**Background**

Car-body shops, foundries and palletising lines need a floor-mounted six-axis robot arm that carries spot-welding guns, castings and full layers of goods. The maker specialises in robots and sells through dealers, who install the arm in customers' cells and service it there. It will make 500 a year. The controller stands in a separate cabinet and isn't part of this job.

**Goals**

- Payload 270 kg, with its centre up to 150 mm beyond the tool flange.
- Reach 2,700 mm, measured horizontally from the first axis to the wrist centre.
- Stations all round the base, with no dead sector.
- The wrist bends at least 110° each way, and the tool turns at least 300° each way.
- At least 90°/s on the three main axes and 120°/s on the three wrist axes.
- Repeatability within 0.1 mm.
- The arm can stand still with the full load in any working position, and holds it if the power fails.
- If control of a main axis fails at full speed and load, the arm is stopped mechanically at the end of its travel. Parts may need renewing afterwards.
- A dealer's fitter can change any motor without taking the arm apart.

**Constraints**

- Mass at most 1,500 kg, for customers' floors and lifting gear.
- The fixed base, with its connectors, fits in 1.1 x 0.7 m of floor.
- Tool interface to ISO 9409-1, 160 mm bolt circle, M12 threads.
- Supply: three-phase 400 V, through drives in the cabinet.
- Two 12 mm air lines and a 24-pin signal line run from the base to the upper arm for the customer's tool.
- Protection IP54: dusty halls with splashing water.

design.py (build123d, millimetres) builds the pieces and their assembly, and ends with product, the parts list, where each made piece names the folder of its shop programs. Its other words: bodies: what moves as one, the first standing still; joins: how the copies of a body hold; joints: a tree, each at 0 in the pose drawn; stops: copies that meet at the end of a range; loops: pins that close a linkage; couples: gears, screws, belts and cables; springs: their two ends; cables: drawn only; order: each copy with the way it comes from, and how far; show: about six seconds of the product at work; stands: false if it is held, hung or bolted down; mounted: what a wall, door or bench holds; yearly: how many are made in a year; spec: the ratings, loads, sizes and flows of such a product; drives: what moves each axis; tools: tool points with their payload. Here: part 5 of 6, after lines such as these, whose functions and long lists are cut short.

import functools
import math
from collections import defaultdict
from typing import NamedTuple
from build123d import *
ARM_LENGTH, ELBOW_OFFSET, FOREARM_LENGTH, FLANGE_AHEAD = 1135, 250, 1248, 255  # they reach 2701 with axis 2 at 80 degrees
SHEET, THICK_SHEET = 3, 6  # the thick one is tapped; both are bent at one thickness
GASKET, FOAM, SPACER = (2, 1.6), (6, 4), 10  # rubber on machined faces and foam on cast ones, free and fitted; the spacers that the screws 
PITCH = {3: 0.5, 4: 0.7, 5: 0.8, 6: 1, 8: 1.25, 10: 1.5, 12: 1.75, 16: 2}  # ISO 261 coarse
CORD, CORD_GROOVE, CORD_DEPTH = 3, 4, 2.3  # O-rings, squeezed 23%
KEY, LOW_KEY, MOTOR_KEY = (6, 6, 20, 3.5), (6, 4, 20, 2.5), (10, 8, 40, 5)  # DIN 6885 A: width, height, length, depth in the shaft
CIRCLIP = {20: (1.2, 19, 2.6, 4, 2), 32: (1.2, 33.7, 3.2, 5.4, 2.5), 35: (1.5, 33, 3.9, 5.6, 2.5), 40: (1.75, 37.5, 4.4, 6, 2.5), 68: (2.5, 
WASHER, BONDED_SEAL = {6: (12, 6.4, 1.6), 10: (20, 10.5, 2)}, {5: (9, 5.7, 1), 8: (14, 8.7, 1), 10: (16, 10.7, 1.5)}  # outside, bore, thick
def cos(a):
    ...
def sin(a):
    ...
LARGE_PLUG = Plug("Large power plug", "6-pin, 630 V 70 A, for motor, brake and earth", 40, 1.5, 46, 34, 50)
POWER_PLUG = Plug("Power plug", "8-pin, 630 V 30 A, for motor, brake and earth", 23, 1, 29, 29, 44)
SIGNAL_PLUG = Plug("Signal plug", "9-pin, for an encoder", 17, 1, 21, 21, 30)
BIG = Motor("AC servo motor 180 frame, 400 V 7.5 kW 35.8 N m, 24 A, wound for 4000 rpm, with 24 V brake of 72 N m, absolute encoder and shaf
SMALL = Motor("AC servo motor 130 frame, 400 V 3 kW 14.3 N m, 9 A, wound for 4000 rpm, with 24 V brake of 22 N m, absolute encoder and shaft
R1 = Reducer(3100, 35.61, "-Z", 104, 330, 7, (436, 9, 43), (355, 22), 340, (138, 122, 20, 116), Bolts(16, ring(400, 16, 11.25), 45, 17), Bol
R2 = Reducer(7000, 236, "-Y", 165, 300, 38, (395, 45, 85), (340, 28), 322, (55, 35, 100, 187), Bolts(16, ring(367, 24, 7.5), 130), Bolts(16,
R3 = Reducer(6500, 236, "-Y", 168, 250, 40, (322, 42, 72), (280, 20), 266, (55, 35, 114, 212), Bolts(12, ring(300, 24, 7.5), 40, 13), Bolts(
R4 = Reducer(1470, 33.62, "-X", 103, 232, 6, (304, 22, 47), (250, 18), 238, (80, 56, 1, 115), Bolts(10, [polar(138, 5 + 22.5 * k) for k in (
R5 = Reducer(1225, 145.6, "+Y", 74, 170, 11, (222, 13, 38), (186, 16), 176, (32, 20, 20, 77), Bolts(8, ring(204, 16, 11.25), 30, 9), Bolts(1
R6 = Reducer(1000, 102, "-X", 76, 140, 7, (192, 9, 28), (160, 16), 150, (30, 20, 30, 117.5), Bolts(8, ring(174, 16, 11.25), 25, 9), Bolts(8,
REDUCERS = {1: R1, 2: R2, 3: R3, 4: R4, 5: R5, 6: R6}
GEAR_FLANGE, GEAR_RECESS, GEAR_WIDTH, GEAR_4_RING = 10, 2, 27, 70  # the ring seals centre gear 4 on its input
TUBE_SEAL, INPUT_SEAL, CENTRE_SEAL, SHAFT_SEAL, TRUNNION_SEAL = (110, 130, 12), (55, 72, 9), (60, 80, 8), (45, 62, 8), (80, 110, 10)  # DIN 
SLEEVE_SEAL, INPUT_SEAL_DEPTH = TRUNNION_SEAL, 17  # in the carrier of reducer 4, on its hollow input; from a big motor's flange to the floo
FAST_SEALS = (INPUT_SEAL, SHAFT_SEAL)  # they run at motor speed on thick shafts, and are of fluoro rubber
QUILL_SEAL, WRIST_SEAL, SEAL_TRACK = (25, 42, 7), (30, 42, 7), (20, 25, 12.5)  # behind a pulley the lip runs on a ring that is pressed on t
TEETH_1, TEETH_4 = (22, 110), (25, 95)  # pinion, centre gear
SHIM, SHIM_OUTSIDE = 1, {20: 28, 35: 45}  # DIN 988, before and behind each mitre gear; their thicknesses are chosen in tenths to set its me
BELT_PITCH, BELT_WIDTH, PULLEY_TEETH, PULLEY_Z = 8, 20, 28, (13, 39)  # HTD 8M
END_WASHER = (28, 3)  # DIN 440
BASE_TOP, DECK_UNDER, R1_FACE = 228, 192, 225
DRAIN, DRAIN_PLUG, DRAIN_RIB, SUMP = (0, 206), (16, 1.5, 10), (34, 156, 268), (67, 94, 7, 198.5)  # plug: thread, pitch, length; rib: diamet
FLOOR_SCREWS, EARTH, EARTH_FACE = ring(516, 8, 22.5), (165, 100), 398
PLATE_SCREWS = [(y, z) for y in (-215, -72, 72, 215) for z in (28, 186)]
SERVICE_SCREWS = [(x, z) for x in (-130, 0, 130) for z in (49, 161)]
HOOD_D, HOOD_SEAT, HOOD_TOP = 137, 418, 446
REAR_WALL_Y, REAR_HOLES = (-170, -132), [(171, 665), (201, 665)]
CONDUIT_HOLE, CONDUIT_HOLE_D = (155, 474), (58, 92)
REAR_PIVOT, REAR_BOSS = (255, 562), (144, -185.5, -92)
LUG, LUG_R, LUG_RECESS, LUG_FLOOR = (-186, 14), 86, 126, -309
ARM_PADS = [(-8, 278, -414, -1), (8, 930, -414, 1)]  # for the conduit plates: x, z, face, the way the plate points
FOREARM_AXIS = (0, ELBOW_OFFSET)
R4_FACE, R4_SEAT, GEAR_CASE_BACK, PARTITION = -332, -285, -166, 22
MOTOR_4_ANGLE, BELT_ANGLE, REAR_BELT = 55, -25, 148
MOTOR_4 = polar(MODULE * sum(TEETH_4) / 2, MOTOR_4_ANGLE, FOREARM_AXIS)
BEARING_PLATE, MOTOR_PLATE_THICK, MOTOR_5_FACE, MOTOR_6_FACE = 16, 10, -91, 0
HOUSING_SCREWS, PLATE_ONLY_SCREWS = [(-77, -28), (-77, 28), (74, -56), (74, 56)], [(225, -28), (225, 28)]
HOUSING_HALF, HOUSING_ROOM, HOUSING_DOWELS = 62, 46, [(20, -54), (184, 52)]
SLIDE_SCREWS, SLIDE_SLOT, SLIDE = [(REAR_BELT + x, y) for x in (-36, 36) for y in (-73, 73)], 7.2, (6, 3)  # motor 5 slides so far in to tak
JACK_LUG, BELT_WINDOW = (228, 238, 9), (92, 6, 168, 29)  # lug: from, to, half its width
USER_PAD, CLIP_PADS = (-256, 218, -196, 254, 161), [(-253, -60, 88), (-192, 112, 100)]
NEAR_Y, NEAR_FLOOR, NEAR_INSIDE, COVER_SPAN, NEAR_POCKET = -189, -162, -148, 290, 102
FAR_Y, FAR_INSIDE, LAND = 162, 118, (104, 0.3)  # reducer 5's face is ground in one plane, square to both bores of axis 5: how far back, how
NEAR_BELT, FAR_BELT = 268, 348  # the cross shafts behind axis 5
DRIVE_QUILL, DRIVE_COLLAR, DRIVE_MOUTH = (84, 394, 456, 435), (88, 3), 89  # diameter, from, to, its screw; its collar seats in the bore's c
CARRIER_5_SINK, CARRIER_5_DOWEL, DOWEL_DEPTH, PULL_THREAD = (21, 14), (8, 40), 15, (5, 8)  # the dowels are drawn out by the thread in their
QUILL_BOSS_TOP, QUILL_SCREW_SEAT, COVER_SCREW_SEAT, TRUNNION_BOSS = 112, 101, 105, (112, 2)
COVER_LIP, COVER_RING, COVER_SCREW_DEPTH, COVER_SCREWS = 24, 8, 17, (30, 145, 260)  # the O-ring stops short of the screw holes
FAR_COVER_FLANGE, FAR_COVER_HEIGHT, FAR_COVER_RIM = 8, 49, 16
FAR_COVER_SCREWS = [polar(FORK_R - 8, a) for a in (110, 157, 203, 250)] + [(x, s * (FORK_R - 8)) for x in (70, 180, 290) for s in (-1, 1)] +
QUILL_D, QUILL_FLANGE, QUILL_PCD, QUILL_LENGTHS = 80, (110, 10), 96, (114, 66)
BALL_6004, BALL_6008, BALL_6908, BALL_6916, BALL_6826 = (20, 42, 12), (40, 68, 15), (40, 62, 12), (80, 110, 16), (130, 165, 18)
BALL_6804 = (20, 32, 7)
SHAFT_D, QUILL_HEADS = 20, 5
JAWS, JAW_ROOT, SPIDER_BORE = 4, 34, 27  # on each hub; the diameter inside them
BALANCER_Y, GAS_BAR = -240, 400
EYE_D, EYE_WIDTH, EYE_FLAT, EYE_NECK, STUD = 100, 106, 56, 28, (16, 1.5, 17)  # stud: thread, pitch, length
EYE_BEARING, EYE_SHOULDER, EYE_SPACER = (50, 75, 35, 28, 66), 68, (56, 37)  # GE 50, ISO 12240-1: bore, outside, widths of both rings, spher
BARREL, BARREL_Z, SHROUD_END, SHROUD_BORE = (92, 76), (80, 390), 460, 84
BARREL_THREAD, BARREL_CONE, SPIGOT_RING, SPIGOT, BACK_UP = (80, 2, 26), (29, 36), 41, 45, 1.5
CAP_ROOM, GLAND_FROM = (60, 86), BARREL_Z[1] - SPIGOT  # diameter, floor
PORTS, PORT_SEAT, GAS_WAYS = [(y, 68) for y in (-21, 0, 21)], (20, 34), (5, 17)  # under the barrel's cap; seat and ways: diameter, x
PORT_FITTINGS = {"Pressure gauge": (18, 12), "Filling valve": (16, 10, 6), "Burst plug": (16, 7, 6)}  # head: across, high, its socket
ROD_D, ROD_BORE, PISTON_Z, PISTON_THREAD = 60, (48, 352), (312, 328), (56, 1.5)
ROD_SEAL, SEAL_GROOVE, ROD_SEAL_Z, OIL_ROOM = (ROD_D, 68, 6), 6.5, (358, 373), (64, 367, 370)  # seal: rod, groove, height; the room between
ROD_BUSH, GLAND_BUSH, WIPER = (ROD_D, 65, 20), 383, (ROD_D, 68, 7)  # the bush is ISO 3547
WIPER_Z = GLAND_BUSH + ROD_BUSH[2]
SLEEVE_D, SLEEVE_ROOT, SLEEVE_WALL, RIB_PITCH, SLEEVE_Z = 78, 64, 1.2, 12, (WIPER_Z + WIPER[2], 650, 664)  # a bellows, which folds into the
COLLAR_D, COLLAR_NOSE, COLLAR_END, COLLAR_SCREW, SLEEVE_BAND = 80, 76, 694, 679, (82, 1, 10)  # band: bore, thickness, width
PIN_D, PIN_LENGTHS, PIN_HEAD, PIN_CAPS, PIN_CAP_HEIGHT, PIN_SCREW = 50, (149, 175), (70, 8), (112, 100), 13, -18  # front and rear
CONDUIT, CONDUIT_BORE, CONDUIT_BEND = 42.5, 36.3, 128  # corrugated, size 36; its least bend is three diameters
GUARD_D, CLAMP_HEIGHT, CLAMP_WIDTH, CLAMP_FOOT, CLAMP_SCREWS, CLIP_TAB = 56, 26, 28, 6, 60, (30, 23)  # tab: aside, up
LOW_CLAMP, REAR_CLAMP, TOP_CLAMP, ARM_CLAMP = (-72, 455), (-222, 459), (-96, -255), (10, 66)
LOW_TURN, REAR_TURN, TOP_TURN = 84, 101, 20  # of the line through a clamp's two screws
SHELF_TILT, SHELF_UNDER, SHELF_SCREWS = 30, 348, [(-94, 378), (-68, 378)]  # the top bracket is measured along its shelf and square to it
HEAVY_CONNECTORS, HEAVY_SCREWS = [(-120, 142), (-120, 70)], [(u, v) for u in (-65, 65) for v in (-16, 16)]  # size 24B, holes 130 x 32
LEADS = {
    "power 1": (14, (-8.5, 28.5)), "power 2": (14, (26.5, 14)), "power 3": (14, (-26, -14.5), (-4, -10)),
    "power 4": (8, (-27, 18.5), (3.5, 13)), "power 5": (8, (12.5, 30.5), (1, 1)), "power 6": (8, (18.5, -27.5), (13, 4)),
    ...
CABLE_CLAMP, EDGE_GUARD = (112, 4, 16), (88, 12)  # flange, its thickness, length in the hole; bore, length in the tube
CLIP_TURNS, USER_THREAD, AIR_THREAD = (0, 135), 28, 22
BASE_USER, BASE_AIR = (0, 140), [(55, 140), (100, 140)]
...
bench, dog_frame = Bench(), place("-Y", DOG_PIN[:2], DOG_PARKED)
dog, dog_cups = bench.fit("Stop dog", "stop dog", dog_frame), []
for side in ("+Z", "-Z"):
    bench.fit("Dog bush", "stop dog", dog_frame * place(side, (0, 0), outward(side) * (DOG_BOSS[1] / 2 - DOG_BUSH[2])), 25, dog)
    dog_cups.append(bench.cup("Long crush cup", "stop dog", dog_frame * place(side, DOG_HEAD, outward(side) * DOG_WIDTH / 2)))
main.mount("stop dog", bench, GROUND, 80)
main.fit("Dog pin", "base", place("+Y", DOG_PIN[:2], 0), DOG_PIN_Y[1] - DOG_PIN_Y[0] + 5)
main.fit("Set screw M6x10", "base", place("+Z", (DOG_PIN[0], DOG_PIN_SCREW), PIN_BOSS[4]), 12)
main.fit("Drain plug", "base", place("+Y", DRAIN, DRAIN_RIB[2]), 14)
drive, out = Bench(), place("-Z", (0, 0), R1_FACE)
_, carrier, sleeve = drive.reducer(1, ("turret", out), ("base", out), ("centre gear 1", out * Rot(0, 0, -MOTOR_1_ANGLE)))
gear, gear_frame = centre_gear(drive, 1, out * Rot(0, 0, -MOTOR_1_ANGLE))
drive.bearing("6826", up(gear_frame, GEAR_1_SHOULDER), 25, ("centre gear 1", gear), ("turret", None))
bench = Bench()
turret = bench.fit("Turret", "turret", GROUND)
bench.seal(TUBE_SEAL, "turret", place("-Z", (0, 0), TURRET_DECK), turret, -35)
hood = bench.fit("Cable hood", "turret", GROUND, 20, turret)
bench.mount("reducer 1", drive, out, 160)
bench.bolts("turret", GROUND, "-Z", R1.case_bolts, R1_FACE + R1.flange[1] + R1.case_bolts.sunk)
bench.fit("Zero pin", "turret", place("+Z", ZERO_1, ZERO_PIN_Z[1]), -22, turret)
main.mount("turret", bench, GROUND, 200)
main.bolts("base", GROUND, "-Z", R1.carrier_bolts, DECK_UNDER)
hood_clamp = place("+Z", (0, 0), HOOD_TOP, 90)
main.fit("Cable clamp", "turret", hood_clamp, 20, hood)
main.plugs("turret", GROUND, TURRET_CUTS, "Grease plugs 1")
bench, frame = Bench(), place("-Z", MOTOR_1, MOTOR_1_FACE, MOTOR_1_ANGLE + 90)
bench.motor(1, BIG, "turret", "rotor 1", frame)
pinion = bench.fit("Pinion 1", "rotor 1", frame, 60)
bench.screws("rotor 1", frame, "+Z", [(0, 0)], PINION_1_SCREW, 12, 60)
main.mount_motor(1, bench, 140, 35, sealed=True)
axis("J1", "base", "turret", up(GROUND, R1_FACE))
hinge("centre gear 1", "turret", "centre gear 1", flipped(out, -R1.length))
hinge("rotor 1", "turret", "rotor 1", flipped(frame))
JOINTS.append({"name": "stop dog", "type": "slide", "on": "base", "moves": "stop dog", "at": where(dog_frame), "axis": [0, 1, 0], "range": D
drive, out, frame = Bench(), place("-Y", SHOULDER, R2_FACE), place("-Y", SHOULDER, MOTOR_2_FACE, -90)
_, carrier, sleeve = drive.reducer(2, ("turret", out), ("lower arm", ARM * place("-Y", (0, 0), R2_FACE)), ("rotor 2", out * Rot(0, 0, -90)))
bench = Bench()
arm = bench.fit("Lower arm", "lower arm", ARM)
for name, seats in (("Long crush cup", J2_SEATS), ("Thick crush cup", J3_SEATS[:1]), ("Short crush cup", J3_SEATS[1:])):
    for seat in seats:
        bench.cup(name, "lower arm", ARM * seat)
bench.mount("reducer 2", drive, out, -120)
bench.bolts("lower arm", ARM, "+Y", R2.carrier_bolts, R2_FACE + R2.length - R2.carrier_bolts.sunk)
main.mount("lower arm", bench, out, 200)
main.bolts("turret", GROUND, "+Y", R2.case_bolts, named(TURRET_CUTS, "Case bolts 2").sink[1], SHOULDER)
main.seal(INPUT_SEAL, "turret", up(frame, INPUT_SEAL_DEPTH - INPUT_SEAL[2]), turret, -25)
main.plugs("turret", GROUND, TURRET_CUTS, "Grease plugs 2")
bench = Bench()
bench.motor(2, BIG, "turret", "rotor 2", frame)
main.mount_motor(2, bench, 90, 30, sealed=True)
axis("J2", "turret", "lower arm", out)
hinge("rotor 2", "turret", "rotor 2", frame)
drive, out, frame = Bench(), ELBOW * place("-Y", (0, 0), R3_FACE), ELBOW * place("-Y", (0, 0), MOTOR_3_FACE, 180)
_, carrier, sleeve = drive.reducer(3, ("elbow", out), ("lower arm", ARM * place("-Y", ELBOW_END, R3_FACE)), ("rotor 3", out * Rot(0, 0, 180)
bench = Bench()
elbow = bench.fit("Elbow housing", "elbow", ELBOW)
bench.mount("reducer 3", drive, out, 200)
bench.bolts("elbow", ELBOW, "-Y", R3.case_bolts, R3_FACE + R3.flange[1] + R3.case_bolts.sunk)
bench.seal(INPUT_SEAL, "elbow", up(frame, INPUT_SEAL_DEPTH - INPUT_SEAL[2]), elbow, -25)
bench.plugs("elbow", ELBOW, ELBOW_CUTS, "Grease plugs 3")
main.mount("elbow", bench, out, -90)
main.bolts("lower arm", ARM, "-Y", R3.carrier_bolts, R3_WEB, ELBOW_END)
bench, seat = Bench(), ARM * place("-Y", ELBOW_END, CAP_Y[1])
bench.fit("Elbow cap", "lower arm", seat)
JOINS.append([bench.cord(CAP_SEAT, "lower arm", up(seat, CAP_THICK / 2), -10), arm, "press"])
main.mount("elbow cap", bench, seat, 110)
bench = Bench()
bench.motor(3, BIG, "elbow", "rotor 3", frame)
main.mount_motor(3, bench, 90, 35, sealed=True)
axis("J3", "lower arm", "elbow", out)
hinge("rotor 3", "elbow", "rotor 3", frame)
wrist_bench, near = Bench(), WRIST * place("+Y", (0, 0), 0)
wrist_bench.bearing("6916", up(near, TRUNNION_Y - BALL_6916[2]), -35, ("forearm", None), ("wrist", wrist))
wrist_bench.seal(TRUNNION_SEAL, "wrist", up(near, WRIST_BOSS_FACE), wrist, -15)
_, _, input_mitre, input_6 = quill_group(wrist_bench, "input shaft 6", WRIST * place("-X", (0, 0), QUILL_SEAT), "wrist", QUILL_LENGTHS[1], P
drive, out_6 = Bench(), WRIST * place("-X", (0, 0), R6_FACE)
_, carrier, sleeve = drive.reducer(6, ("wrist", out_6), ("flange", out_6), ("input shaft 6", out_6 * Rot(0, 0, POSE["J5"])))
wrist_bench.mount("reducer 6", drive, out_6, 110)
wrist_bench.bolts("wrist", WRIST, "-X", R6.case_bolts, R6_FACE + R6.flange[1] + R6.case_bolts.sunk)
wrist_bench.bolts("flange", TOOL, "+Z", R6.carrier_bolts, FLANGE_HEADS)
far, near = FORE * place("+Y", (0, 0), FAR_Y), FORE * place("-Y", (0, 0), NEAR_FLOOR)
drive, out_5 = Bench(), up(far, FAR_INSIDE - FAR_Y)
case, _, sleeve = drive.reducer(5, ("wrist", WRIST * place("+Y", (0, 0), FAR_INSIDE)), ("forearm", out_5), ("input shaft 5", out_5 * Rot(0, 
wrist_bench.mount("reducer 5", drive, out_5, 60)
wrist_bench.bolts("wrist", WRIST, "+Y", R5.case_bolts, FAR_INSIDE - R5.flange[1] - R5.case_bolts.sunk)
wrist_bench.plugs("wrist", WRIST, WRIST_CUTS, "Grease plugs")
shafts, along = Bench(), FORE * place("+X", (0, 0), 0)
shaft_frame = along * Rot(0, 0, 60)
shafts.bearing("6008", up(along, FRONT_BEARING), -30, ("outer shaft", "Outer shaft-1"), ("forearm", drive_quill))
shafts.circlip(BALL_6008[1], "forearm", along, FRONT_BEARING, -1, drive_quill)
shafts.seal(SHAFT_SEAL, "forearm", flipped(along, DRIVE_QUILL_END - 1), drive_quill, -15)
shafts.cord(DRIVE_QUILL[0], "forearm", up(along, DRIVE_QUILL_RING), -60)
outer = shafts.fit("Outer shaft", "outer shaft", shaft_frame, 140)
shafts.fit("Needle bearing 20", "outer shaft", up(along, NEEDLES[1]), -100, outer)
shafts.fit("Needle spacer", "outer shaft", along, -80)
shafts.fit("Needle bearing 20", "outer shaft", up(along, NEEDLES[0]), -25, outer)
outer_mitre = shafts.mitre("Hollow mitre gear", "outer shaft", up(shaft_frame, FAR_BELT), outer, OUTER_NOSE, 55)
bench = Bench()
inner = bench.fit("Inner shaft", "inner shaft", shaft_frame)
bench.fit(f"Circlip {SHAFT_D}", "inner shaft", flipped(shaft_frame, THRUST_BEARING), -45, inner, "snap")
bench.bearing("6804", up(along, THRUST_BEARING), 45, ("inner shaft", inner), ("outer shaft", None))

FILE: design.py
bench.fit(f"Circlip {SHAFT_D}", "inner shaft", up(shaft_frame, THRUST_BACK), 40, inner, "snap")
shafts.mount("inner shaft", bench, along, 860)
shafts.fit("Thrust spacer", "outer shaft", along, 40)
shafts.fit(f"Circlip {BALL_6804[1]}", "outer shaft", up(shaft_frame, THRUST_CLIP), 40, outer, "snap")
shafts.fit(f"Circlip {SHAFT_D}", "inner shaft", up(shaft_frame, NEAR_MITRE[1]), -40, inner, "snap")
inner_mitre = shafts.mitre("Mitre gear", "inner shaft", up(shaft_frame, NEAR_BELT), inner)

# ---------------------------------------------------------------- forearm
bench = Bench()
forearm = bench.fit("Forearm", "forearm", FORE)
bench.mount("nested shafts", shafts, along, 670)
bench.on_washers("Bonded seal", "forearm", FORE, "+Z", [(DRIVE_QUILL[3], 0)], QUILL_SCREW_SEAT, 8, 70)
bench.mount("wrist", wrist_bench, along, -260)
half_tooth_on = BELT_PHASE + 45
# the two quills on axis 5 centre the wrist and the diamond dowels clock it, their lands square to the line between them; only then is it bolted
_, trunnion, trunnion_mitre, trunnion_frame = quill_group(bench, "trunnion shaft", near, "forearm", QUILL_LENGTHS[0], BELT_PHASE, screw=12)
_, input_shaft, _, input_5 = quill_group(bench, "input shaft 5", far, "forearm", QUILL_LENGTHS[1], BELT_PHASE, mitre=False)
bench.fit("Carrier dowel", "forearm", [FORE * place("+Y", p, FAR_INSIDE - DOWEL_DEPTH) for p in R5.dowels], 65, forearm)
bench.on_washers("Washer", "forearm", FORE, "+Y", R5.carrier_bolts.points, FAR_Y - CARRIER_5_SINK[1], R5.carrier_bolts.d, R5.carrier_bolts.length)
_, near_shaft, near_mitre, near_frame = quill_group(bench, "near cross shaft", near * Pos(NEAR_BELT, 0), "forearm", QUILL_LENGTHS[0], half_tooth_on)
_, far_shaft, far_mitre, far_frame = quill_group(bench, "far cross shaft", far * Pos(FAR_BELT, 0), "forearm", QUILL_LENGTHS[0], half_tooth_on)
near_pulleys, near_belt = side_belt(bench, "Near belt", near, NEAR_BELT, ("trunnion shaft", trunnion, trunnion_frame), ("near cross shaft", near_shaft, near_frame))
far_pulleys, far_belt = side_belt(bench, "Far belt", far, FAR_BELT, ("input shaft 5", input_shaft, input_5), ("far cross shaft", far_shaft, far_frame))
cover, seam = Bench(), FORE * place("-Y", (0, 0), NEAR_Y)
cover.fit("Near cover", "forearm", seam)
cover.fit("Cover O-ring", "forearm", up(seam, -COVER_RING), -25)
bench.mount("near cover", cover, seam, 30)
bench.on_washers("Bonded seal", "forearm", FORE, "+Z", named(FOREARM_CUTS, "Cover screws").points, COVER_SCREW_SEAT, 5, 12)
bench.gasket("Cover gasket", "forearm", FORE, COVER_GASKET, GASKET)
bench.fit("Far cover", "forearm", up(far, GASKET[1]), 50)
bench.screws("forearm", FORE, "+Y", FAR_COVER_SCREWS, FAR_Y + GASKET[1] + FAR_COVER_FLANGE, 6, 20)
bench.plugs("forearm", FORE, FOREARM_CUTS, "Grease plugs")
drive, out_4 = Bench(), ELBOW * place("-X", FOREARM_AXIS, R4_FACE)
_, carrier, sleeve = drive.reducer(4, ("elbow", out_4), ("forearm", out_4), ("centre gear 4", out_4 * Rot(0, 0, -MOTOR_4_ANGLE)))
drive.seal(SLEEVE_SEAL, "forearm", flipped(out_4, -R4.sleeve[2]), carrier, -15)  # with the ring under the gear and the seal on its hub, it keeps the grease out of the shafts' way
drive.fit(f"O-ring {GEAR_4_RING - CORD}", "centre gear 4", up(out_4, CORD_DEPTH - CORD / 2 - R4.sleeve[3]), -10)
bench.mount("reducer 4", drive, out_4, -240)
bench.bolts("forearm", ELBOW, "+X", R4.carrier_bolts, R4_FACE + R4.length - R4.carrier_bolts.sunk, FOREARM_AXIS)
gear, gear_frame = centre_gear(bench, 4, out_4 * Rot(0, 0, -MOTOR_4_ANGLE), 140)
main.mount("forearm", bench, out_4, 220)

# ---------------------------------------------------------------- motors 4, 5 and 6, behind the elbow
main.bolts("elbow", ELBOW, "+X", R4.case_bolts, named(ELBOW_CUTS, "Case bolts 4").sink[1], FOREARM_AXIS)

main.seal(CENTRE_SEAL, "elbow", ELBOW * place("-X", FOREARM_AXIS, GEAR_CASE_BACK - PLATE_PILOT), elbow, -90)
main.plugs("elbow", ELBOW, ELBOW_CUTS, "Grease plugs 4")
bench, frame = Bench(), ELBOW * place("-X", MOTOR_4, GEAR_CASE_BACK, MOTOR_4_ANGLE)
bench.motor(4, SMALL, "elbow", "rotor 4", frame * Rot(0, 0, 90), shaft=frame)
pinion = bench.fit("Pinion 4", "rotor 4", frame, 55)
bench.fit("End washer", "rotor 4", up(frame, PINION_4_TEETH[1]), 5)
bench.screws("rotor 4", frame, "+Z", [(0, 0)], PINION_4_TEETH[1] + END_WASHER[1], 8, 20)
main.mount_motor(4, bench, 80, 25, sealed=True)
axis("J4", "elbow", "forearm", out_4)
hinge("centre gear 4", "elbow", "centre gear 4", up(out_4, -R4.length))
hinge("rotor 4", "elbow", "rotor 4", frame)
couple("centre gear 4", "J4", R4.ratio, [sleeve, carrier], unit=True)
couple("rotor 4", "centre gear 4", -TEETH_4[1] / TEETH_4[0], [pinion, gear])

rear = ELBOW * place("+X", FOREARM_AXIS, PLATE_BACK, BELT_ANGLE)
plate = main.fit("Bearing plate", "elbow", rear, 90)
main.fit("Housing dowel", "elbow", [rear * Pos(*p, -12) for p in HOUSING_DOWELS], 15, plate)
main.bearing("6908", up(along, REAR_BEARING), 80, ("outer shaft", outer), ("elbow", None))
main.key("Key 6x4", LOW_KEY, "outer shaft", shaft_frame, *OUTER_KEYS[1], outer)
shaft_pulley = main.fit("Shaft pulley", "outer shaft", up(shaft_frame, REAR_PULLEY), 70)
main.fit(f"Circlip {BALL_6908[0]}", "outer shaft", up(shaft_frame, REAR_PULLEY + PULLEY_Z[1]), 40, outer, "snap")
rear_belt = copy("Rear belt", "elbow", up(rear, REAR_PULLEY - FOREARM_LENGTH - PLATE_BACK))
main.append({"put": [rear_belt], "in_place": "wound"})  # an endless belt that is hung on its pulley
main.key("Key 6x6", KEY, "inner shaft", shaft_frame, SHAFT_D, INNER_KEYS[1], inner)
coupling_hub(main, SHAFT_D, up(shaft_frame, INNER_END), 250)
main.fit("Coupling spider", "inner shaft", up(shaft_frame, INNER_END), 20)
housing = main.fit("Belt housing", "elbow", rear, 100)
main.screws("elbow", rear, "+Z", HOUSING_SCREWS, HOUSING_HEADS, 8, 65)
main.screws("elbow", rear, "+Z", PLATE_ONLY_SCREWS, HOUSING_HEADS, 8, 50)
bench, frame = Bench(), rear * place("-Z", (REAR_BELT, 0), MOTOR_PLATE.face)
rotor = frame * Rot(0, 0, -half_tooth_on)
bench.motor(5, SMALL, "elbow", "rotor 5", frame * Rot(0, 0, -90), shaft=rotor)
bench.fit("Motor plate", "elbow", rear, -65)
bench.screw_motor(5, 20)
pulley_frame = up(rotor, SMALL.shaft[1] - PULLEY_Z[1])
motor_pulley = bench.fit("Motor pulley", "rotor 5", pulley_frame, 45)
bench.fit("Set screw M6x10", "rotor 5", pulley_frame * place("+Y", (0, (PULLEY_Z[0] - 2) / 2), SMALL.shaft[0] / 2 + 10), 12)
main.mount("motor 5", bench, rear, 65)  # it enters at the slack end of its slots; the jack screw then draws the belt tight
main.screws("elbow", rear, "+X", [JACK], JACK_LUG[1], 6, 30)
main.on_washers("Washer", "elbow", rear, "+Z", SLIDE_SCREWS, MOTOR_PLATE.face, 6, 25)
main.fit("Window plug", "elbow", rear, 15, housing, along=rear * place("+Y", (0, 0), 0))
main.plug_in(5)
hinge("rotor 5", "elbow", "rotor 5", flipped(frame))
bench, frame = Bench(), rear * place("-Z", (0, 0), TOWER_TOP, 90)
rotor = flipped(shaft_frame, FOREARM_LENGTH + MOTOR_6_FACE) * Rot(0, 0, 180 / JAWS)
bench.motor(6, SMALL, "elbow", "inner shaft", frame, shaft=rotor)
coupling_hub(bench, SMALL.shaft[0], up(rotor, SMALL.shaft[1]), 20)
main.mount_motor(6, bench, 80, 25)

axis("J5", "forearm", "wrist", flipped(out_5))
axis("J6", "wrist", "flange", out_6)
for name, link, frame in (("input shaft 5", "forearm", input_5), ("far cross shaft", "forearm", far_frame), ("outer shaft", "forearm", up(along, FRONT_BEARING)), ("input shaft 6", "wrist", input_6),
                          ("trunnion shaft", "wrist", trunnion_frame), ("near cross shaft", "forearm", near_frame), ("inner shaft", "forearm", up(along, FRONT_BEARING))):
    hinge(name, link, name, frame)
couple("far cross shaft", "input shaft 5", 0, far_pulleys[::-1], belt=far_belt)
couple("outer shaft", "far cross shaft", -1, [outer_mitre, far_mitre])
couple("rotor 5", "outer shaft", 0, [motor_pulley, shaft_pulley], belt=rear_belt)
couple("trunnion shaft", "input shaft 6", -1, [trunnion_mitre, input_mitre])
couple("near cross shaft", "trunnion shaft", 0, near_pulleys[::-1], belt=near_belt)
couple("inner shaft", "near cross shaft", -1, [inner_mitre, near_mitre])

# ---------------------------------------------------------------- balancer
front, back = spot("Y", FRONT_PIVOT, BALANCER_Y), spot("Y", REAR_PIVOT, BALANCER_Y)
STRUT = Plane(front, x_dir=Vector(0, 1, 0).cross(back - front), z_dir=back - front).location
piston_bench = Bench()
piston_bench.fit("Piston rod", "balancer rod", STRUT)
collar = piston_bench.fit("Sleeve collar", "balancer rod", STRUT, 70)
piston_bench.fit("Set screw M6x10", "balancer rod", STRUT * place("-X", (0, COLLAR_SCREW), 1 - ROD_D / 2 - 10), 14)
bellows = piston_bench.fit("Ribbed sleeve", "balancer rod", STRUT, -360, collar)
piston_bench.fit("Sleeve clamp", "balancer rod", up(STRUT, (sum(SLEEVE_Z[1:]) - SLEEVE_BAND[2]) / 2), 70, bellows, "clamp")
gland_bench = Bench()
gland = gland_bench.fit("Gland", "balancer barrel", STRUT)
for z in ROD_SEAL_Z:
    gland_bench.fit("Rod seal", "balancer barrel", flipped(STRUT, z + SEAL_GROOVE), z + 10 - GLAND_FROM)
gland_bench.fit("Rod bush", "balancer barrel", up(STRUT, GLAND_BUSH), 85, gland)
gland_bench.fit("Wiper", "balancer barrel", up(STRUT, WIPER_Z), 65, gland)
gland_bench.fit("Back-up ring", "balancer barrel", up(STRUT, GLAND_GROOVE[2]), -10, gland, "snap")
gland_bench.cord(BARREL[1], "balancer barrel", up(STRUT, GLAND_RING), -10)
piston_bench.mount("gland", gland_bench, STRUT, -160)
piston = piston_bench.fit("Piston", "balancer rod", STRUT, -30)
bench = Bench()
barrel_cap = bench.fit("Barrel cap", "balancer barrel", STRUT)
bench.fit("Back-up ring", "balancer barrel", flipped(STRUT, CAP_GROOVE[1]), -10)
bench.cord(BARREL[1], "balancer barrel", up(STRUT, CAP_RING), 10)
barrel = bench.fit("Barrel", "balancer barrel", STRUT, SPIGOT + 5)
for name, port in zip(PORT_FITTINGS, PORTS):
    seat = STRUT * place("+X", port, PORT_SEAT[1])
    bench.fit("Bonded seal M10", "balancer barrel", seat, 16)
    bench.fit(name, "balancer barrel", up(seat, BONDED_SEAL[10][2]), 25)
bench.mount("piston rod", piston_bench, STRUT, 110)
for body, link, frame, travel in (("balancer barrel", "lower arm", STRUT * place("+Y", (0, 0), 0, 90), -25), ("balancer rod", "turret", STRUT * place("+Y", (0, ROD_END + EYE_FLAT), 0, -90), 25)):
    bench.bearing("GE50", frame, -75, (link, None), (body, bench.fit("Balancer eye", body, frame, travel, along=STRUT)))
    for seat in (up(frame, EYE_BEARING[2] / 2), flipped(frame, -EYE_BEARING[2] / 2)):
        bench.fit("Eye spacer", link, seat, 45)
main.mount("balancer", bench, STRUT, 400)
for name, body, frame in (("Front pin", "lower arm", ARM * place("-Y", LUG, LUG_FLOOR)), ("Rear pin", "turret", place("-Y", REAR_PIVOT, REAR_PIN_SEAT))):
    main.fit(name, body, frame, PIN_LENGTHS[1] + 5)
    main.screws(body, frame, "+Z", [(0, 0)], PIN_SCREW, 12, 180)
    main.fit(f"{name} cap", body, frame, 60, main.cord(PIN_HEAD[0], body, up(frame, PIN_HEAD[1] / 2), 12))
hinge("balancer pivot", "turret", "balancer rod", place("-Y", REAR_PIVOT, BALANCER_Y), range=[-18, 26])
STROKE = [PISTON_Z[1] - GLAND_FROM, PISTON_Z[0] - CAP_END]
JOINTS.append({"name": "balancer stroke", "type": "slide", "on": "balancer rod", "moves": "balancer barrel", "at": where(STRUT, 0, 0, WIPER_Z), "axis": heading(STRUT), "range": STROKE})

# ---------------------------------------------------------------- conduit, connectors and the battery board
conduit_sleeve = place("+Y", CONDUIT_HOLE, REAR_WALL_Y[1])
main.fit("Conduit sleeve", "turret", conduit_sleeve, 35, turret)
main.bracket("Rear bracket", "turret", GROUND, REAR_BRACKET)
rear_clamp = main.clamp("turret", place("-X", REAR_CLAMP, REAR_FACE, REAR_TURN))
main.bracket("Low bracket", "turret", GROUND, LOW_BRACKET)
low_clamp = main.clamp("turret", place("-Y", LOW_CLAMP, LOW_FACE, LOW_TURN))
arm_clamps = []
for (x, z, face, way), screws in zip(ARM_PADS, ARM_PAD_SCREWS):
    frame = ARM * place("-Y", (x, z), face, 90 - 90 * way)
    main.fit("Conduit plate", "lower arm", frame, 10)
    main.screws("lower arm", ARM, "-Y", screws, face - THICK_SHEET, 6, 16)
    arm_clamps.append(main.clamp("lower arm", frame * Pos(*ARM_CLAMP, THICK_SHEET)))
shelf = ELBOW * Rot(0, -SHELF_TILT, 0)
bench = Bench()
bench.fit("Top bracket", "elbow", shelf)
top_clamp = bench.clamp("elbow", shelf * place("-Z", TOP_CLAMP, SHELF_UNDER, TOP_TURN))
main.mount("top bracket", bench, shelf * place("-Y", (0, 0), 0), 30)
main.screws("elbow", shelf, "-Y", SHELF_SCREWS, CHEEK_PAD_Y - THICK_SHEET, 6, 16)
clips = []
for (x, y, z), turn in zip(CLIP_PADS, CLIP_TURNS):
    frame = ELBOW * place("-Z", (x, y), z, turn)
    main.fit("Conduit clip", "elbow", frame, 8)
    main.screws("elbow", frame, "+Z", [(0, 0)], 3, 6, 12)
    clips.append(frame * Pos(-CLIP_TAB[0], 0, CLIP_TAB[1]))
bench = Bench()
bench.fit("User bracket", "elbow", ELBOW)
elbow_user, *elbow_air = (ELBOW * place("+Z", p, USER_FACE) for p in (ELBOW_USER, *ELBOW_AIR))
bench.bulkhead("User connector", USER_THREAD, "elbow", [elbow_user], SHEET)
bench.bulkhead("Air fitting", AIR_THREAD, "elbow", elbow_air, SHEET)
main.mount("user bracket", bench, ELBOW * place("+Y", (0, 0), 0), 30)
main.screws("elbow", ELBOW, "+Y", USER_BRACKET_SCREWS, USER_PAD[4] + SHEET, 6, 12)

bench, plate_face = Bench(), CONNECTOR_PLATE.face
bench.fit("Connector plate", "base", GROUND)
power, signal = (place("+X", p, plate_face) for p in HEAVY_CONNECTORS)
for name, frame in (("Power connector", power), ("Signal connector", signal)):
    bench.fit(name, "base", frame, 25)
    bench.screws("base", frame, "+Z", HEAVY_SCREWS, 5, 4, 10)
base_user, *base_air = (place("+X", p, plate_face) for p in (BASE_USER, *BASE_AIR))
bench.bulkhead("User connector", USER_THREAD, "base", [base_user], THICK_SHEET)
bench.bulkhead("Air fitting", AIR_THREAD, "base", base_air, THICK_SHEET)
earth = place("+X", EARTH, EARTH_FACE, 180)
main.fit("Earth terminal", "base", earth, 80)
main.screws("base", earth, "+Z", [(0, 0)], 1, 6, 12)
main.gasket("Connector gasket", "base", GROUND, CONNECTOR_GASKET, FOAM)
main.mount("connector plate", bench, power, 30)
main.screws("base", GROUND, "+X", PLATE_SCREWS, plate_face, 6, 20)

bench, inside = Bench(), place("-Y", SERVICE_MIDDLE, SERVICE_COVER.face)
service_cover = bench.fit("Service cover", "base", GROUND)
bench.fit("Standoff", "base", [inside * Pos(*p) for p in BOARD_HOLES], -10, service_cover)  # the sheet flows into their clinch grooves
board = up(inside, STANDOFF)
bench.fit("Battery board", "base", board, 10)
bench.screws("base", board, "+Z", BOARD_HOLES, BOARD[2], 3, 6)
main.gasket("Service gasket", "base", GROUND, SERVICE_GASKET, FOAM)
main.mount("service cover", bench, inside, -40)
main.screws("base", GROUND, "+Y", SERVICE_SCREWS, SERVICE_COVER.face, 6, 16)
main.gasket("Floor gasket", "base", GROUND, FLOOR_GASKET, FOAM)
main.fit("Floor cover", "base", GROUND, -20)
main.screws("base", GROUND, "-Z", FLOOR_SCREWS, FLOOR_COVER.face, 6, 16)


# ================================================================ cables
def via(body, frame, point, way):
    return [body, where(frame, *point), heading(frame, *way)]


def route(body, frame, points, first=None, last=None):
    """Points on one body; at each the cable heads from the one before to the one after."""
    ways = [Vector(points[min(k + 1, len(points) - 1)]) - Vector(points[max(k - 1, 0)]) for k in range(len(points))]
    ways[0], ways[-1] = Vector(first or ways[0]), Vector(last or ways[-1])
    return [via(body, frame, point, way) for point, way in zip(points, ways)]


def held(body, frame, way=1):
    return [via(body, frame, (0, s * way * CLAMP_WIDTH / 2, 0), (0, way, 0)) for s in (-1, 1)]

def quarter_turn():
    """Points on the arc from the mouth of the rear clamp to the line of the low one."""
    out, on = Vector(heading(rear_clamp, 0, -1, 0)), Vector(heading(low_clamp, 0, 1, 0))
    inward, sweep = (on - out * on.dot(out)).normalized(), out.get_angle(on)
    start = Vector(where(rear_clamp)) + out * CLAMP_WIDTH / 2
    return [via("turret", GROUND, start + (out * sin(a) + inward * (1 - cos(a))) * CONDUIT_BEND, out * cos(a) + inward * sin(a)) for a in (sweep / 2, sweep)]


def through_guard(body):
    return [via(body, Pos(GUARDS[body]), (0, 0, z), (0, 0, 1)) for z in (-20, 20)]


def cable(d, *parts, finish="black rubber"):
    return {"d": d, "finish": finish, "through": [point for part in parts for point in part]}


def at_plug(n, plug, way):
    """The last point of a lead, which enters the side of an angled plug heading that way (in the link's frame)."""
    motor, body, frame, _ = MOTORS[n]
    *_, d, length = (motor.plug, SIGNAL_PLUG)[plug]
    arrives = Vector(heading(ELBOW if body == "elbow" else GROUND, *way))
    end = Vector(where(frame * motor_sockets(motor)[plug], 0, 0, length - 8)) - arrives * d / 2
    return [[body, [round(v, 3) for v in end], heading(GROUND, *arrives)]]


def slack_loop():
    """Frames along the middle of the harness, from the base's clamp round the bell and into the cable tube."""
    ways = [Vector(on) - Vector(back) for back, on in zip([where(base_clamp), *LOOP], [*LOOP[1:], (0, 0, DECK_UNDER)])]
    return [Plane(point, x_dir=UNIT["Z"].cross(way), z_dir=way).location for point, way in zip(LOOP, ways)] + [up(hood_clamp, DECK_UNDER - HOOD_TOP)]


def through_axis_1(lead, start, *onward, **look):
    """From the back of the connector plate to the hood. Between its two clamps the harness twists over 1.1 m, by 160 degrees a metre at most."""
    d, lane, *_ = LEADS[lead]
    in_lane = lambda body, frames: [via(body, frame, (*lane, 0), (0, 0, 1)) for frame in frames]
    return cable(d, [via("base", GROUND, start, (-1, 0, 0))], in_lane("base", [up(base_clamp, -CABLE_CLAMP[2]), up(base_clamp, CABLE_CLAMP[1]), *slack_loop()]),
                 in_lane("turret", [up(hood_clamp, -CABLE_CLAMP[2]), up(hood_clamp, CABLE_CLAMP[1])]), *onward, **look)


def into_conduit(lead, start, **look):
    """The lead goes on in its place in the conduit, where it isn't drawn."""
    u, v = LEADS[lead][2]
    return through_axis_1(lead, start, [via("turret", GROUND, (CONDUIT_HOLE[0] - 60 + u, -30, CONDUIT_HOLE[1] + 50 + v), (1, -0.8, -0.2)), via("turret", rear_clamp, (v, CONDUIT_START, -u), (0, -1, 0))], **look)


def out_of_conduit(lead, points, plug=(), last=None, **look):
    d, _, (u, v) = LEADS[lead]
    mouth = [via("elbow", clips[1], (u, CONDUIT_END, v), (0, 1, 0))]
    return cable(d, mouth, route("elbow", ELBOW, [where(ELBOW.inverse() * clips[1]), *points], last=last)[1:], plug, **look)


def over_motor_3(k):
    return (-100 + 4 * k, 170, 72 + 3 * k), (-62 + 6 * k, 250 + 3 * k, 112), (-25 + 14 * k, 272, 190)


def from_connector(k, n):
    """Where the lead of motor n leaves the power (0) or the signal (1) connector."""
    y, z = HEAVY_CONNECTORS[k]
    return BACK, y + 16 * (n - 3.5), z


LOOP = [(130, -70, 80), (-50, -140, 70), (-180, -50, 70), (-155, 60, 70), (-50, 35, 95)]
CONDUIT_START, CONDUIT_END, BACK = 96, 12, CONNECTOR_PLATE.face - 20
# Where the two free loops stand upright. They are 585 and 665 long between their clamps, and bend to R160 on axis 2 and R130 on axis 3 at the least
GUARDS = {"turret": (-300, -471, 686), "lower arm": (260, -464, 1670)}
for body, point in GUARDS.items():
    main.fit("Ball guard", body, Pos(point), 20)

CABLES = [
    # the corrugated conduit, with the leads of axes 3 to 6 and the user's lines in it
    cable(CONDUIT, [via("turret", rear_clamp, (0, CONDUIT_START, 0), (0, -1, 0))], held("turret", rear_clamp, -1), quarter_turn(), held("turret", low_clamp),
          [via("turret", GROUND, (-251, -427, 503), (-0.65, -0.47, 0.6))], through_guard("turret"), held("lower arm", arm_clamps[0], -1), held("lower arm", arm_clamps[1]), through_guard("lower arm"),
          [via("lower arm", GROUND, (222, -500, 1798), (-0.52, -0.22, 0.82)), via("elbow", ELBOW, (-188, -468, 164), (-0.45, 0.68, 0.58)), via("elbow", ELBOW, (-202, -369, 225), (-0.14, 0.94, 0.31))],
          held("elbow", top_clamp, -1), [via("elbow", ELBOW, (-279, -164, 150), (-0.1, 0.2, -1))], [via("elbow", clips[0], (0, 0, 0), (0, -1, 0)), via("elbow", ELBOW, (-252, 34, 66), (0.65, 0.75, 0.1))],
          [via("elbow", clips[1], (0, CONDUIT_END, 0), (0, 1, 0))], finish="black plastic"),
    # from the base's connectors into the conduit
    *[into_conduit(f"{kind} {n}", from_connector(k, n)) for k, kind in enumerate(("power", "signal")) for n in (3, 4, 5, 6)],
    into_conduit("user", (BACK - 2, *BASE_USER)),
    *[into_conduit(f"air {k}", (BACK - 2, *at), finish="blue plastic") for k, at in enumerate(BASE_AIR, 1)],
    # power and encoder leads of motors 1 and 2
    through_axis_1("power 1", from_connector(0, 1), route("turret", GROUND, [(-56, 50, 545), (-68, 160, 610)], (-0.35, 0.9, 0.8)), at_plug(1, 0, (0, 0, 1))),
    through_axis_1("signal 1", from_connector(1, 1), route("turret", GROUND, [(-38, 40, 570), (-52, 110, 700)], (-0.3, 0.4, 1)), at_plug(1, 1, (0.34, 0.94, 0))),
    through_axis_1("power 2", from_connector(0, 2), route("turret", GROUND, [(-62, 62, 525), (-110, 140, 560), (-180, 260, 550)], (-0.6, 0.7, 0.7)), at_plug(2, 0, (-1, 0, 0))),
    through_axis_1("signal 2", from_connector(1, 2), route("turret", GROUND, [(-50, 30, 555), (-105, 125, 600), (-190, 310, 600)], (-0.5, 0.6, 0.9)), at_plug(2, 1, (-1, 0, 0))),
    # encoder backup and earth
    cable(5, route("base", GROUND, [(SERVICE_MIDDLE[0], SERVICE_COVER.face - STANDOFF - BOARD[2], SERVICE_MIDDLE[1] - 26), (90, 150, 75), (290, 100, 60), (380, 10, 52), (BACK, -64, 70)], (0, -1, 0), (1, 0, 0))),
    cable(4, [via("base", earth, (24, 0, 3), (1, 0, 0))], route("base", GROUND, [(410, -10, 104), (BACK, -72, 132)], (0, -1, 0.1), (1, 0, 0)), finish="yellow plastic"),
    # out of the conduit: motors 3 to 6, the user's connector and the air fittings
    out_of_conduit("power 3", [(-128, 145, 40)], at_plug(3, 0, (0, 1, 0))),
    out_of_conduit("signal 3", [(-104, 190, 66), (-78, 255, 60)], at_plug(3, 1, (0, 0, -1))),
    out_of_conduit("power 4", over_motor_3(0), at_plug(4, 0, (0, -0.57, 0.82))),
    out_of_conduit("signal 4", over_motor_3(1), at_plug(4, 1, (0, -0.57, 0.82))),
    out_of_conduit("power 5", [*over_motor_3(2), (60, 235, 252)], at_plug(5, 0, (0, -0.91, 0.42))),
    out_of_conduit("signal 5", [*over_motor_3(3), (95, 225, 232)], at_plug(5, 1, (0, -0.91, 0.42))),
    out_of_conduit("power 6", [*over_motor_3(4), (130, 200, 315)], at_plug(6, 0, (0, -0.91, 0.42))),
    out_of_conduit("signal 6", [*over_motor_3(5), (180, 190, 280)], at_plug(6, 1, (0, -0.91, 0.42))),
    out_of_conduit("user", [(-192, 158, 88), (*ELBOW_USER, USER_FACE - 22)], last=(0, 0, 1)),
    *[out_of_conduit(f"air {k}", [(at[0] + 25, 160, 74), (*at, USER_FACE - 22)], last=(0, 0, 1)) for k, at in enumerate(ELBOW_AIR, 1)],
]

# ================================================================ pieces
WHITE, BLACK, STEEL = "#f1f1ef paint", "black paint", "bright steel"
SCREW_FINISH = {(8, 20): "zinc steel", (12, 40): WHITE, (10, 120): WHITE, (6, 20): WHITE, (8, 30): WHITE, (16, 45): WHITE}  # those in view are painted with the links


def made(material, finish, *names):
    return {name: {"folder": name.lower().replace(" ", "_"), "material": material, "finish": finish} for name in names}


def thread(d, pitch, start, end, male):
    return {"male": male, "d": d, "pitch": pitch, "from": [round(v, 3) for v in start], "to": [round(v, 3) for v in end]}


def threads_of(*features, frame=GROUND):
    found = []
    for one in features:
        if isinstance(one, Slanted):
            found += threads_of(one.hole, frame=one.frame)
        elif isinstance(one, Tapped):
            found += [thread(one.d, one.pitch, *(where(frame, *spot(one.side[1], p, z)) for z in (one.top, one.top - outward(one.side) * one.depth)), False) for p in one.points]
        elif isinstance(one, Turned):
            found += [thread(d, pitch, (0, 0, a), (0, 0, b), male) for d, pitch, a, b, male in one.threads]
    return found


def bought(name, material, finish, grams, threads=(), **more):
    return {"bought": name, "material": material, "finish": finish, "grams": round(grams, 1), **({"threads": list(threads)} if threads else {}), **more}


def axial(d, pitch, start, end, male, frame=GROUND):
    return [thread(d, pitch, where(frame, 0, 0, start), where(frame, 0, 0, end), male)]


PIECES = {
    **made("ductile iron", WHITE, "Base", "Turret", "Lower arm", "Elbow housing", "Wrist body"),
    **made("aluminium A356", WHITE, "Forearm", "Near cover", "Far cover", "Belt housing"),
    **made("aluminium 6061-T6", WHITE, "Bearing plate", "Elbow cap"),
    **made("aluminium 6061-T6", BLACK, "Front pin cap", "Rear pin cap"),
    **made("aluminium 6061-T6", "aluminium", "Cable hood"),
    **made("aluminium 6063-T6", WHITE, "Long crush cup", "Short crush cup", "Thick crush cup"),
    **made("case-hardening steel 16MnCr5", STEEL, "Centre gear 1", "Centre gear 4", "Pinion 1", "Pinion 4"),
    **made("alloy steel 42CrMo4", "chrome", "Front pin", "Rear pin", "Piston rod", "Dog pin"),
    **made("steel C45", STEEL, "Cable tube", "Outer shaft", "Cross shaft", "Input shaft", "Drive quill", "Long quill", "Short quill", "Needle spacer", "Thrust spacer"),
    **made("hardened shaft steel", STEEL, "Inner shaft"),
    **made("steel C45", "blackened steel", "Eye spacer"),
    **made("ductile iron", BLACK, "Balancer eye"),
    **made("alloy steel 42CrMo4", "blackened steel", "Tool flange", "Stop dog"),
    **made("structural steel S355", BLACK, "Barrel", "Barrel cap", "Gland"),
    **made("phosphor bronze", "bronze", "Piston"),
    **made("acetal (POM)", "black plastic", "Sleeve collar"),
    **made("mild steel S235", WHITE, "Connector plate", "Service cover", "Floor cover", "Motor plate"),
    **made("mild steel S235", BLACK, "Conduit plate", "Low bracket", "Rear bracket", "Top bracket", "User bracket"),
    **made("rubber NBR", "black rubber", "Cover gasket"),
    **made("foam", "black rubber", "Connector gasket", "Service gasket", "Floor gasket"),  # closed-cell EPDM
    **made("FR4", "green", "Battery board"),
}
for name, features in (("Balancer eye", EYE_CUTS), ("Barrel cap", [BARREL_CAP, *BARREL_CAP_CUTS]), ("Barrel", [BARREL_TURNED]), ("Gland", [GLAND]), ("Piston rod", [ROD]), ("Piston", [PISTON]), ("Sleeve collar", COLLAR_CUTS)):
    PIECES[name]["threads"] = threads_of(*features)

for motor in (BIG, SMALL):
    sockets = [axial(plug.thread, plug.pitch, 0, 12, True, frame) for plug, frame in zip((motor.plug, SIGNAL_PLUG), motor_sockets(motor))]
    for part, share, finish, threads in (("stator", 0.56, "#1c1c1c paint", ()), ("rotor", 0.26, STEEL, threads_of(shaft_end_thread(motor))), ("brake", 0.15, "#1c1c1c paint", sockets[0]), ("encoder", 0.03, "#1c1c1c paint", sockets[1])):
        PIECES[f"Motor {motor.side} {part}"] = bought(motor.name, "steel", finish, 1000 * share * motor.kg, threads)
for n, reducer in REDUCERS.items():
    name = f"two-stage {'hollow ' * bool(reducer.gear_flange)}cycloidal reducer, {reducer.flange[0]} across, {reducer.length} long, ratio {reducer.ratio}, rated {reducer.rated} N m, with "
    name += f"taper roller main bearings for {reducer.tilt} N m of tilt, and lip seal" if reducer.tilt else "main bearings and lip seal"
    PIECES[f"Reducer {n} case"] = bought(name, "steel", WHITE, 300 * reducer.kg, threads_of(case_holes(reducer)))
    PIECES[f"Reducer {n} carrier"] = bought(name, "steel", "#8d8d8d paint", 680 * reducer.kg, threads_of(carrier_holes(reducer)))
    PIECES[f"Reducer {n} input"] = bought(name, "steel", STEEL, (reducer.sleeve[0] ** 2 - reducer.sleeve[1] ** 2) * (reducer.sleeve[3] - reducer.sleeve[2]) / 150, threads_of(gear_holes(reducer)) if reducer.gear_flange else ())
for name, (d, outside, width) in (("6004", BALL_6004), ("6008", BALL_6008), ("6804", BALL_6804), ("6908", BALL_6908), ("6916", BALL_6916), ("6826", BALL_6826)):
    for part in ("inner", "outer"):
        PIECES[f"Bearing {name} {part} ring"] = bought(f"deep groove ball bearing {name}{'-2RS' * (name in ('6804', '6908'))}, {d} x {outside} x {width}", "bearing steel 100Cr6", STEEL, (outside**2 - d**2) * width / 460)
for d, outside, width in (TUBE_SEAL, INPUT_SEAL, CENTRE_SEAL, SHAFT_SEAL, QUILL_SEAL, WRIST_SEAL, TRUNNION_SEAL):
    lip = "fkm" if (d, outside, width) in FAST_SEALS else "nbr"
    PIECES[f"Shaft seal {d}"] = bought(f"rotary shaft seal {d} x {outside} x {width}, type A, {lip}", "rubber", "black rubber", (outside**2 - d**2) * width / 580)
for name, span in (("Near belt", NEAR_BELT), ("Far belt", FAR_BELT), ("Rear belt", REAR_BELT)):
    count = belt_teeth(span)
    PIECES[name] = bought(f"timing belt round-tooth {BELT_PITCH} mm, {BELT_WIDTH} wide, endless, {count * BELT_PITCH} long, {count} teeth", "rubber", "black rubber", 0.77 * count, flexible=True)
for d, (thick, groove, *_) in CIRCLIP.items():
    PIECES[f"Circlip {d}"] = bought(f"circlip {thick} thick for a {'shaft' if groove < d else 'bore'} of {d}", "spring steel", "blackened spring steel", d * d * thick / 400)
for part, grams in (("inner", 300), ("outer", 260)):
    PIECES[f"Bearing GE50 {part} ring"] = bought("sealed maintenance-free spherical plain bearing GE50-UK-2RS, 50 x 75 x 35, PTFE fabric, 440 kN", "bearing steel 100Cr6", STEEL, grams)
for d, (outside, bore, thick) in BONDED_SEAL.items():
    PIECES[f"Bonded seal M{d}"] = bought(f"bonded seal M{d}, {bore} x {outside} x {thick}, nitrile, 400 bar", "zinc steel", "zinc steel", d * d * thick / 130)
for d, outside in SHIM_OUTSIDE.items():
    PIECES[f"Shim {d}"] = bought(f"shim ring {d} x {outside} x {SHIM}, steel, DIN 988", "steel", STEEL, (outside**2 - d**2) * SHIM / 162)
for name, kind in zip(PORT_FITTINGS, ("mini pressure gauge 18 across, to 600 bar", "nitrogen filling valve with sealing cap, 600 bar", "burst plug, opens at 400 bar")):
    PIECES[name] = bought(f"{kind}, M10x1", "steel", "zinc steel", 18, axial(10, 1, 0, -10, True))
for bore in (SHAFT_D, SMALL.shaft[0]):
    PIECES[f"Coupling hub {bore}"] = bought(f"hub of a backlash-free jaw coupling 24/28, bore {bore}, keyway and set screw", "steel", "blackened steel", 520, threads_of(hub_screw()))
for _, length in (GASKET, FOAM):
    PIECES[f"Spacer M6x{length}"] = bought(f"round spacer M6 x {length}, bore 6.4, outside {SPACER}, steel", "steel", "zinc steel", 0.36 * length)
for part, grams in (("hub", 110), ("roller", 130)):
    PIECES[f"Tensioner {part}"] = bought("eccentric belt tensioner roller 42 x 22, throw 6, on sealed ball bearings, for an M6 screw", "steel", STEEL, grams)
for plug in (LARGE_PLUG, POWER_PLUG, SIGNAL_PLUG):
    PIECES[plug.name] = bought(f"keyed angled circular plug M{plug.thread}, {plug.kind}", "zinc", "black plastic", plug.nut * plug.length / 10, axial(plug.thread, plug.pitch, 0, 13, False))
for name, d, pitch, kind in (("User connector", USER_THREAD, 1.5, "circular panel connector, 24-pin, 28 shell, 60 V 3 A"), ("Air fitting", AIR_THREAD, 1, "push-in bulkhead union, 12 mm tube, 10 bar")):
    PIECES[name] = bought(kind, "brass", "black plastic", 70, axial(d, pitch, -22, 0, True))
    PIECES[f"Panel nut M{d}"] = bought(f"panel nut M{d}x{pitch}", "brass", "nickel", 12, axial(d, pitch, 0, 5, False))
PIECES.update({
    **{f"Cap screw M{d}x{length}": {"bought": f"ISO4762 M{d}x{length}", "finish": SCREW_FINISH.get((d, length), "blackened steel")} for d, length in SCREWS},
    **{name: {"bought": f"ORING {name.split()[1]}x{CORD}"} for name in PLACES if name.startswith("O-ring")},
    "Set screw M6x10": {"bought": "ISO4026 M6x10"},
    **{f"Washer M{d}": {"bought": f"ISO7089 M{d}"} for d in WASHER},
    "Housing dowel": {"bought": "ISO2338 6x20"},
    "Zero pin": bought("grooved pin 10 x 30, steel, ISO 8740", "steel", STEEL, 18),
    "Carrier dowel": bought("hardened diamond locating pin, straight, shank 8 p6, 40 long, nose 7.94 x 16 with lands of 1.5, M5 inside thread, steel", "steel", STEEL, 12, threads_of(pull_thread())),
    "Seal track": bought("hardened and ground inner ring IR 20 x 25 x 12.5", "bearing steel 100Cr6", STEEL, 16),
    "Coupling spider": bought("spider of a backlash-free jaw coupling 24/28, polyurethane 64 Shore D, 75 N m, 150 at peak", "rubber", "green", 16),
    "Standoff": bought(f"blind self-clinching standoff M3 x {STANDOFF}, steel", "steel", "zinc steel", 0.6, axial(3, PITCH[3], STANDOFF, 2, False)),
    "Needle bearing 20": bought("sealed drawn cup needle bearing HK2020-2RS, 20 x 26 x 20", "bearing steel 100Cr6", STEEL, 25),
    "Key 6x6": bought("parallel key DIN6885 A 6 x 6 x 20, steel C45", "steel C45", STEEL, 5.3),
    "Key 6x4": bought("low parallel key DIN6885-3 A 6 x 4 x 20, steel C45", "steel C45", STEEL, 3.5),
    "End washer": bought("large thick washer DIN440 R M8, 9 x 28 x 3, zinc steel", "steel", "zinc steel", 13),
    "Grease plug": bought("taper screw plug DIN906 M10x1, steel, hexagon socket 5", "steel", "zinc steel", 3.8, axial(10, 1, 0, -8, True)),
    "Drain plug": bought("taper screw plug DIN906 M16x1.5, steel, hexagon socket 8", "steel", "zinc steel", 13, axial(*DRAIN_PLUG[:2], 0, -DRAIN_PLUG[2], True)),
    "Dog bush": bought("wrapped composite bush 40 x 44 x 20", "mild steel strip with sintered bronze and PTFE lining", "tin-plated steel", 39),
    "Rod seal": bought("hydraulic rod seal 60 x 68 x 6, polyurethane u-cup, 400 bar", "rubber", "blue", 4.6),
    "Rod bush": bought("wrapped composite bush 60 x 65 x 20", "mild steel strip with sintered bronze and PTFE lining", "tin-plated steel", 74),
    "Wiper": bought("metal-cased rod wiper 60 x 68 x 7, polyurethane", "rubber", "blue", 15),
    "Ribbed sleeve": bought("vented rod bellows for a 60 rod, 78 across, cuff 76, free length 290, 60 shut, NBR", "rubber", "black rubber", 95),
    "Sleeve clamp": bought("stepless ear clamp 82, 10 wide, blackened stainless steel", "stainless steel", "blackened steel", 23),
    "Back-up ring": bought("split back-up ring 71.4 x 76 x 1.5, PTFE", "PTFE", "white plastic", 1.7, flexible=True),
    "Cover O-ring": bought("O-ring 380 x 3, NBR", "rubber", "black rubber", 10),
    # the mitre gears run at up to 13.5 m/s, so they are ground Zerol pairs in an oil bath; their teeth are drawn straight
    "Mitre gear": bought("hardened and ground Zerol mitre gear, module 3, 24 teeth, bore 20 with keyway", "steel C45", STEEL, 400),
    "Hollow mitre gear": bought("hardened and ground Zerol mitre gear, module 3, 24 teeth, bored 35 and keywayed to order for a 6 x 4 key", "steel C45", STEEL, 360),  # a 10 x 8 key would cut through the hollow shaft
    "Pulley": bought("timing pulley HTD 8M, 28 teeth, 20 mm belt, bore 20, keyway", "steel C45", STEEL, 690),
    "Shaft pulley": bought("timing pulley HTD 8M, 28 teeth, 20 mm belt, bored 40 and keywayed to order for a 6 x 4 key", "steel C45", STEEL, 500),
    "Motor pulley": bought("timing pulley HTD 8M, 28 teeth, 20 mm belt, bore 22, keyway, one flange", "steel C45", STEEL, 700, threads_of(radial("Set screw", 6, (PULLEY_Z[0] - 2) / 2, 90, 20, 9))),
    "Conduit clamp": bought("conduit clamp for corrugated conduit 42.5, two screws", "PA6", "black plastic", 35),
    "Conduit clip": bought("rubber-lined P-clip 42.5, 20 wide, for M6", "steel", "black rubber", 30),
    "Conduit sleeve": bought("conduit grommet for a 58 hole", "rubber", "black rubber", 25),
    "Cable clamp": bought("slit rubber cable clamp insert with flange, for a 100 hole and fifteen leads", "rubber", "black rubber", 170),
    "Edge guard": bought("rubber edge grommet for a 100 bore", "rubber", "black rubber", 45),
    "Window plug": bought("oblong rubber blanking plug for a 76 x 23 hole", "rubber", "black rubber", 28),
    "Ball guard": bought("two-part ball protector for corrugated conduit 42.5", "PA6", "black plastic", 70),
    "Power connector": bought("heavy-duty connector size 24B, bulkhead housing with cap, modular insert 690 V: 70 A for motors 1 to 3, 25 A for 4 to 6, 10 A for the brakes", "aluminium", WHITE, 620),
    "Signal connector": bought("heavy-duty connector size 24B, bulkhead housing with cap, 64-pin insert 250 V 10 A", "aluminium", WHITE, 560),
    "Earth terminal": bought("ring terminal M6 for 6 mm2", "copper", "tin", 3),
})
# Each drive is rated at the lower of what its motor gives through the gearing and what its reducer is rated for; its peak is the reducer's.
#   Axes 4 and 5 hold the full payload level with its centre up to 190 beyond the flange. Full speed and full torque together are for seconds, as in any servo axis.
GEARING = {1: (R1.ratio * TEETH_1[1] / TEETH_1[0], 0.8), 2: (R2.ratio, 0.8), 3: (R3.ratio, 0.8), 4: (R4.ratio * TEETH_4[1] / TEETH_4[0], 0.8), 5: (R5.ratio, 0.75), 6: (R6.ratio, 0.72)}  # ratio, efficiency
TORQUES = {f"J{n}": (min(MOTORS[n][0].torque * ratio * efficiency // 10 * 10, REDUCERS[n].rated), 2.5 * REDUCERS[n].rated) for n, (ratio, efficiency) in GEARING.items()}


def placed(name, piece):
    return [frame * piece for frame in PLACES[name]]


if __name__ == "__main__":
    assembly = Compound(children=[
        *placed("Base", make_base()),  # Base
        *placed("Cable tube", make_cable_tube()),  # Cable tube
        *placed("Stop dog", make_stop_dog()),  # Stop dog
        *placed("Dog pin", make_dog_pin()),  # Dog pin
        *placed("Long crush cup", make_long_crush_cup()),  # Long crush cup
        *placed("Short crush cup", make_short_crush_cup()),  # Short crush cup
        *placed("Thick crush cup", make_thick_crush_cup()),  # Thick crush cup
        *placed("Cable hood", make_cable_hood()),  # Cable hood
        *placed("Centre gear 1", make_centre_gear_1()),  # Centre gear 1
        *placed("Turret", make_turret()),  # Turret
        *placed("Pinion 1", make_pinion_1()),  # Pinion 1
        *placed("Lower arm", make_lower_arm()),  # Lower arm
        *placed("Elbow housing", make_elbow_housing()),  # Elbow housing
        *placed("Elbow cap", make_elbow_cap()),  # Elbow cap
        *placed("Wrist body", make_wrist_body()),  # Wrist body
        *placed("Short quill", make_short_quill()),  # Short quill
        *placed("Input shaft", make_input_shaft()),  # Input shaft
        *placed("Tool flange", make_tool_flange()),  # Tool flange
        *placed("Drive quill", make_drive_quill()),  # Drive quill
        *placed("Outer shaft", make_outer_shaft()),  # Outer shaft
        *placed("Needle spacer", make_needle_spacer()),  # Needle spacer
        *placed("Thrust spacer", make_thrust_spacer()),  # Thrust spacer
        *placed("Inner shaft", make_inner_shaft()),  # Inner shaft
        *placed("Forearm", make_forearm()),  # Forearm
        *placed("Long quill", make_long_quill()),  # Long quill
        *placed("Cross shaft", make_cross_shaft()),  # Cross shaft
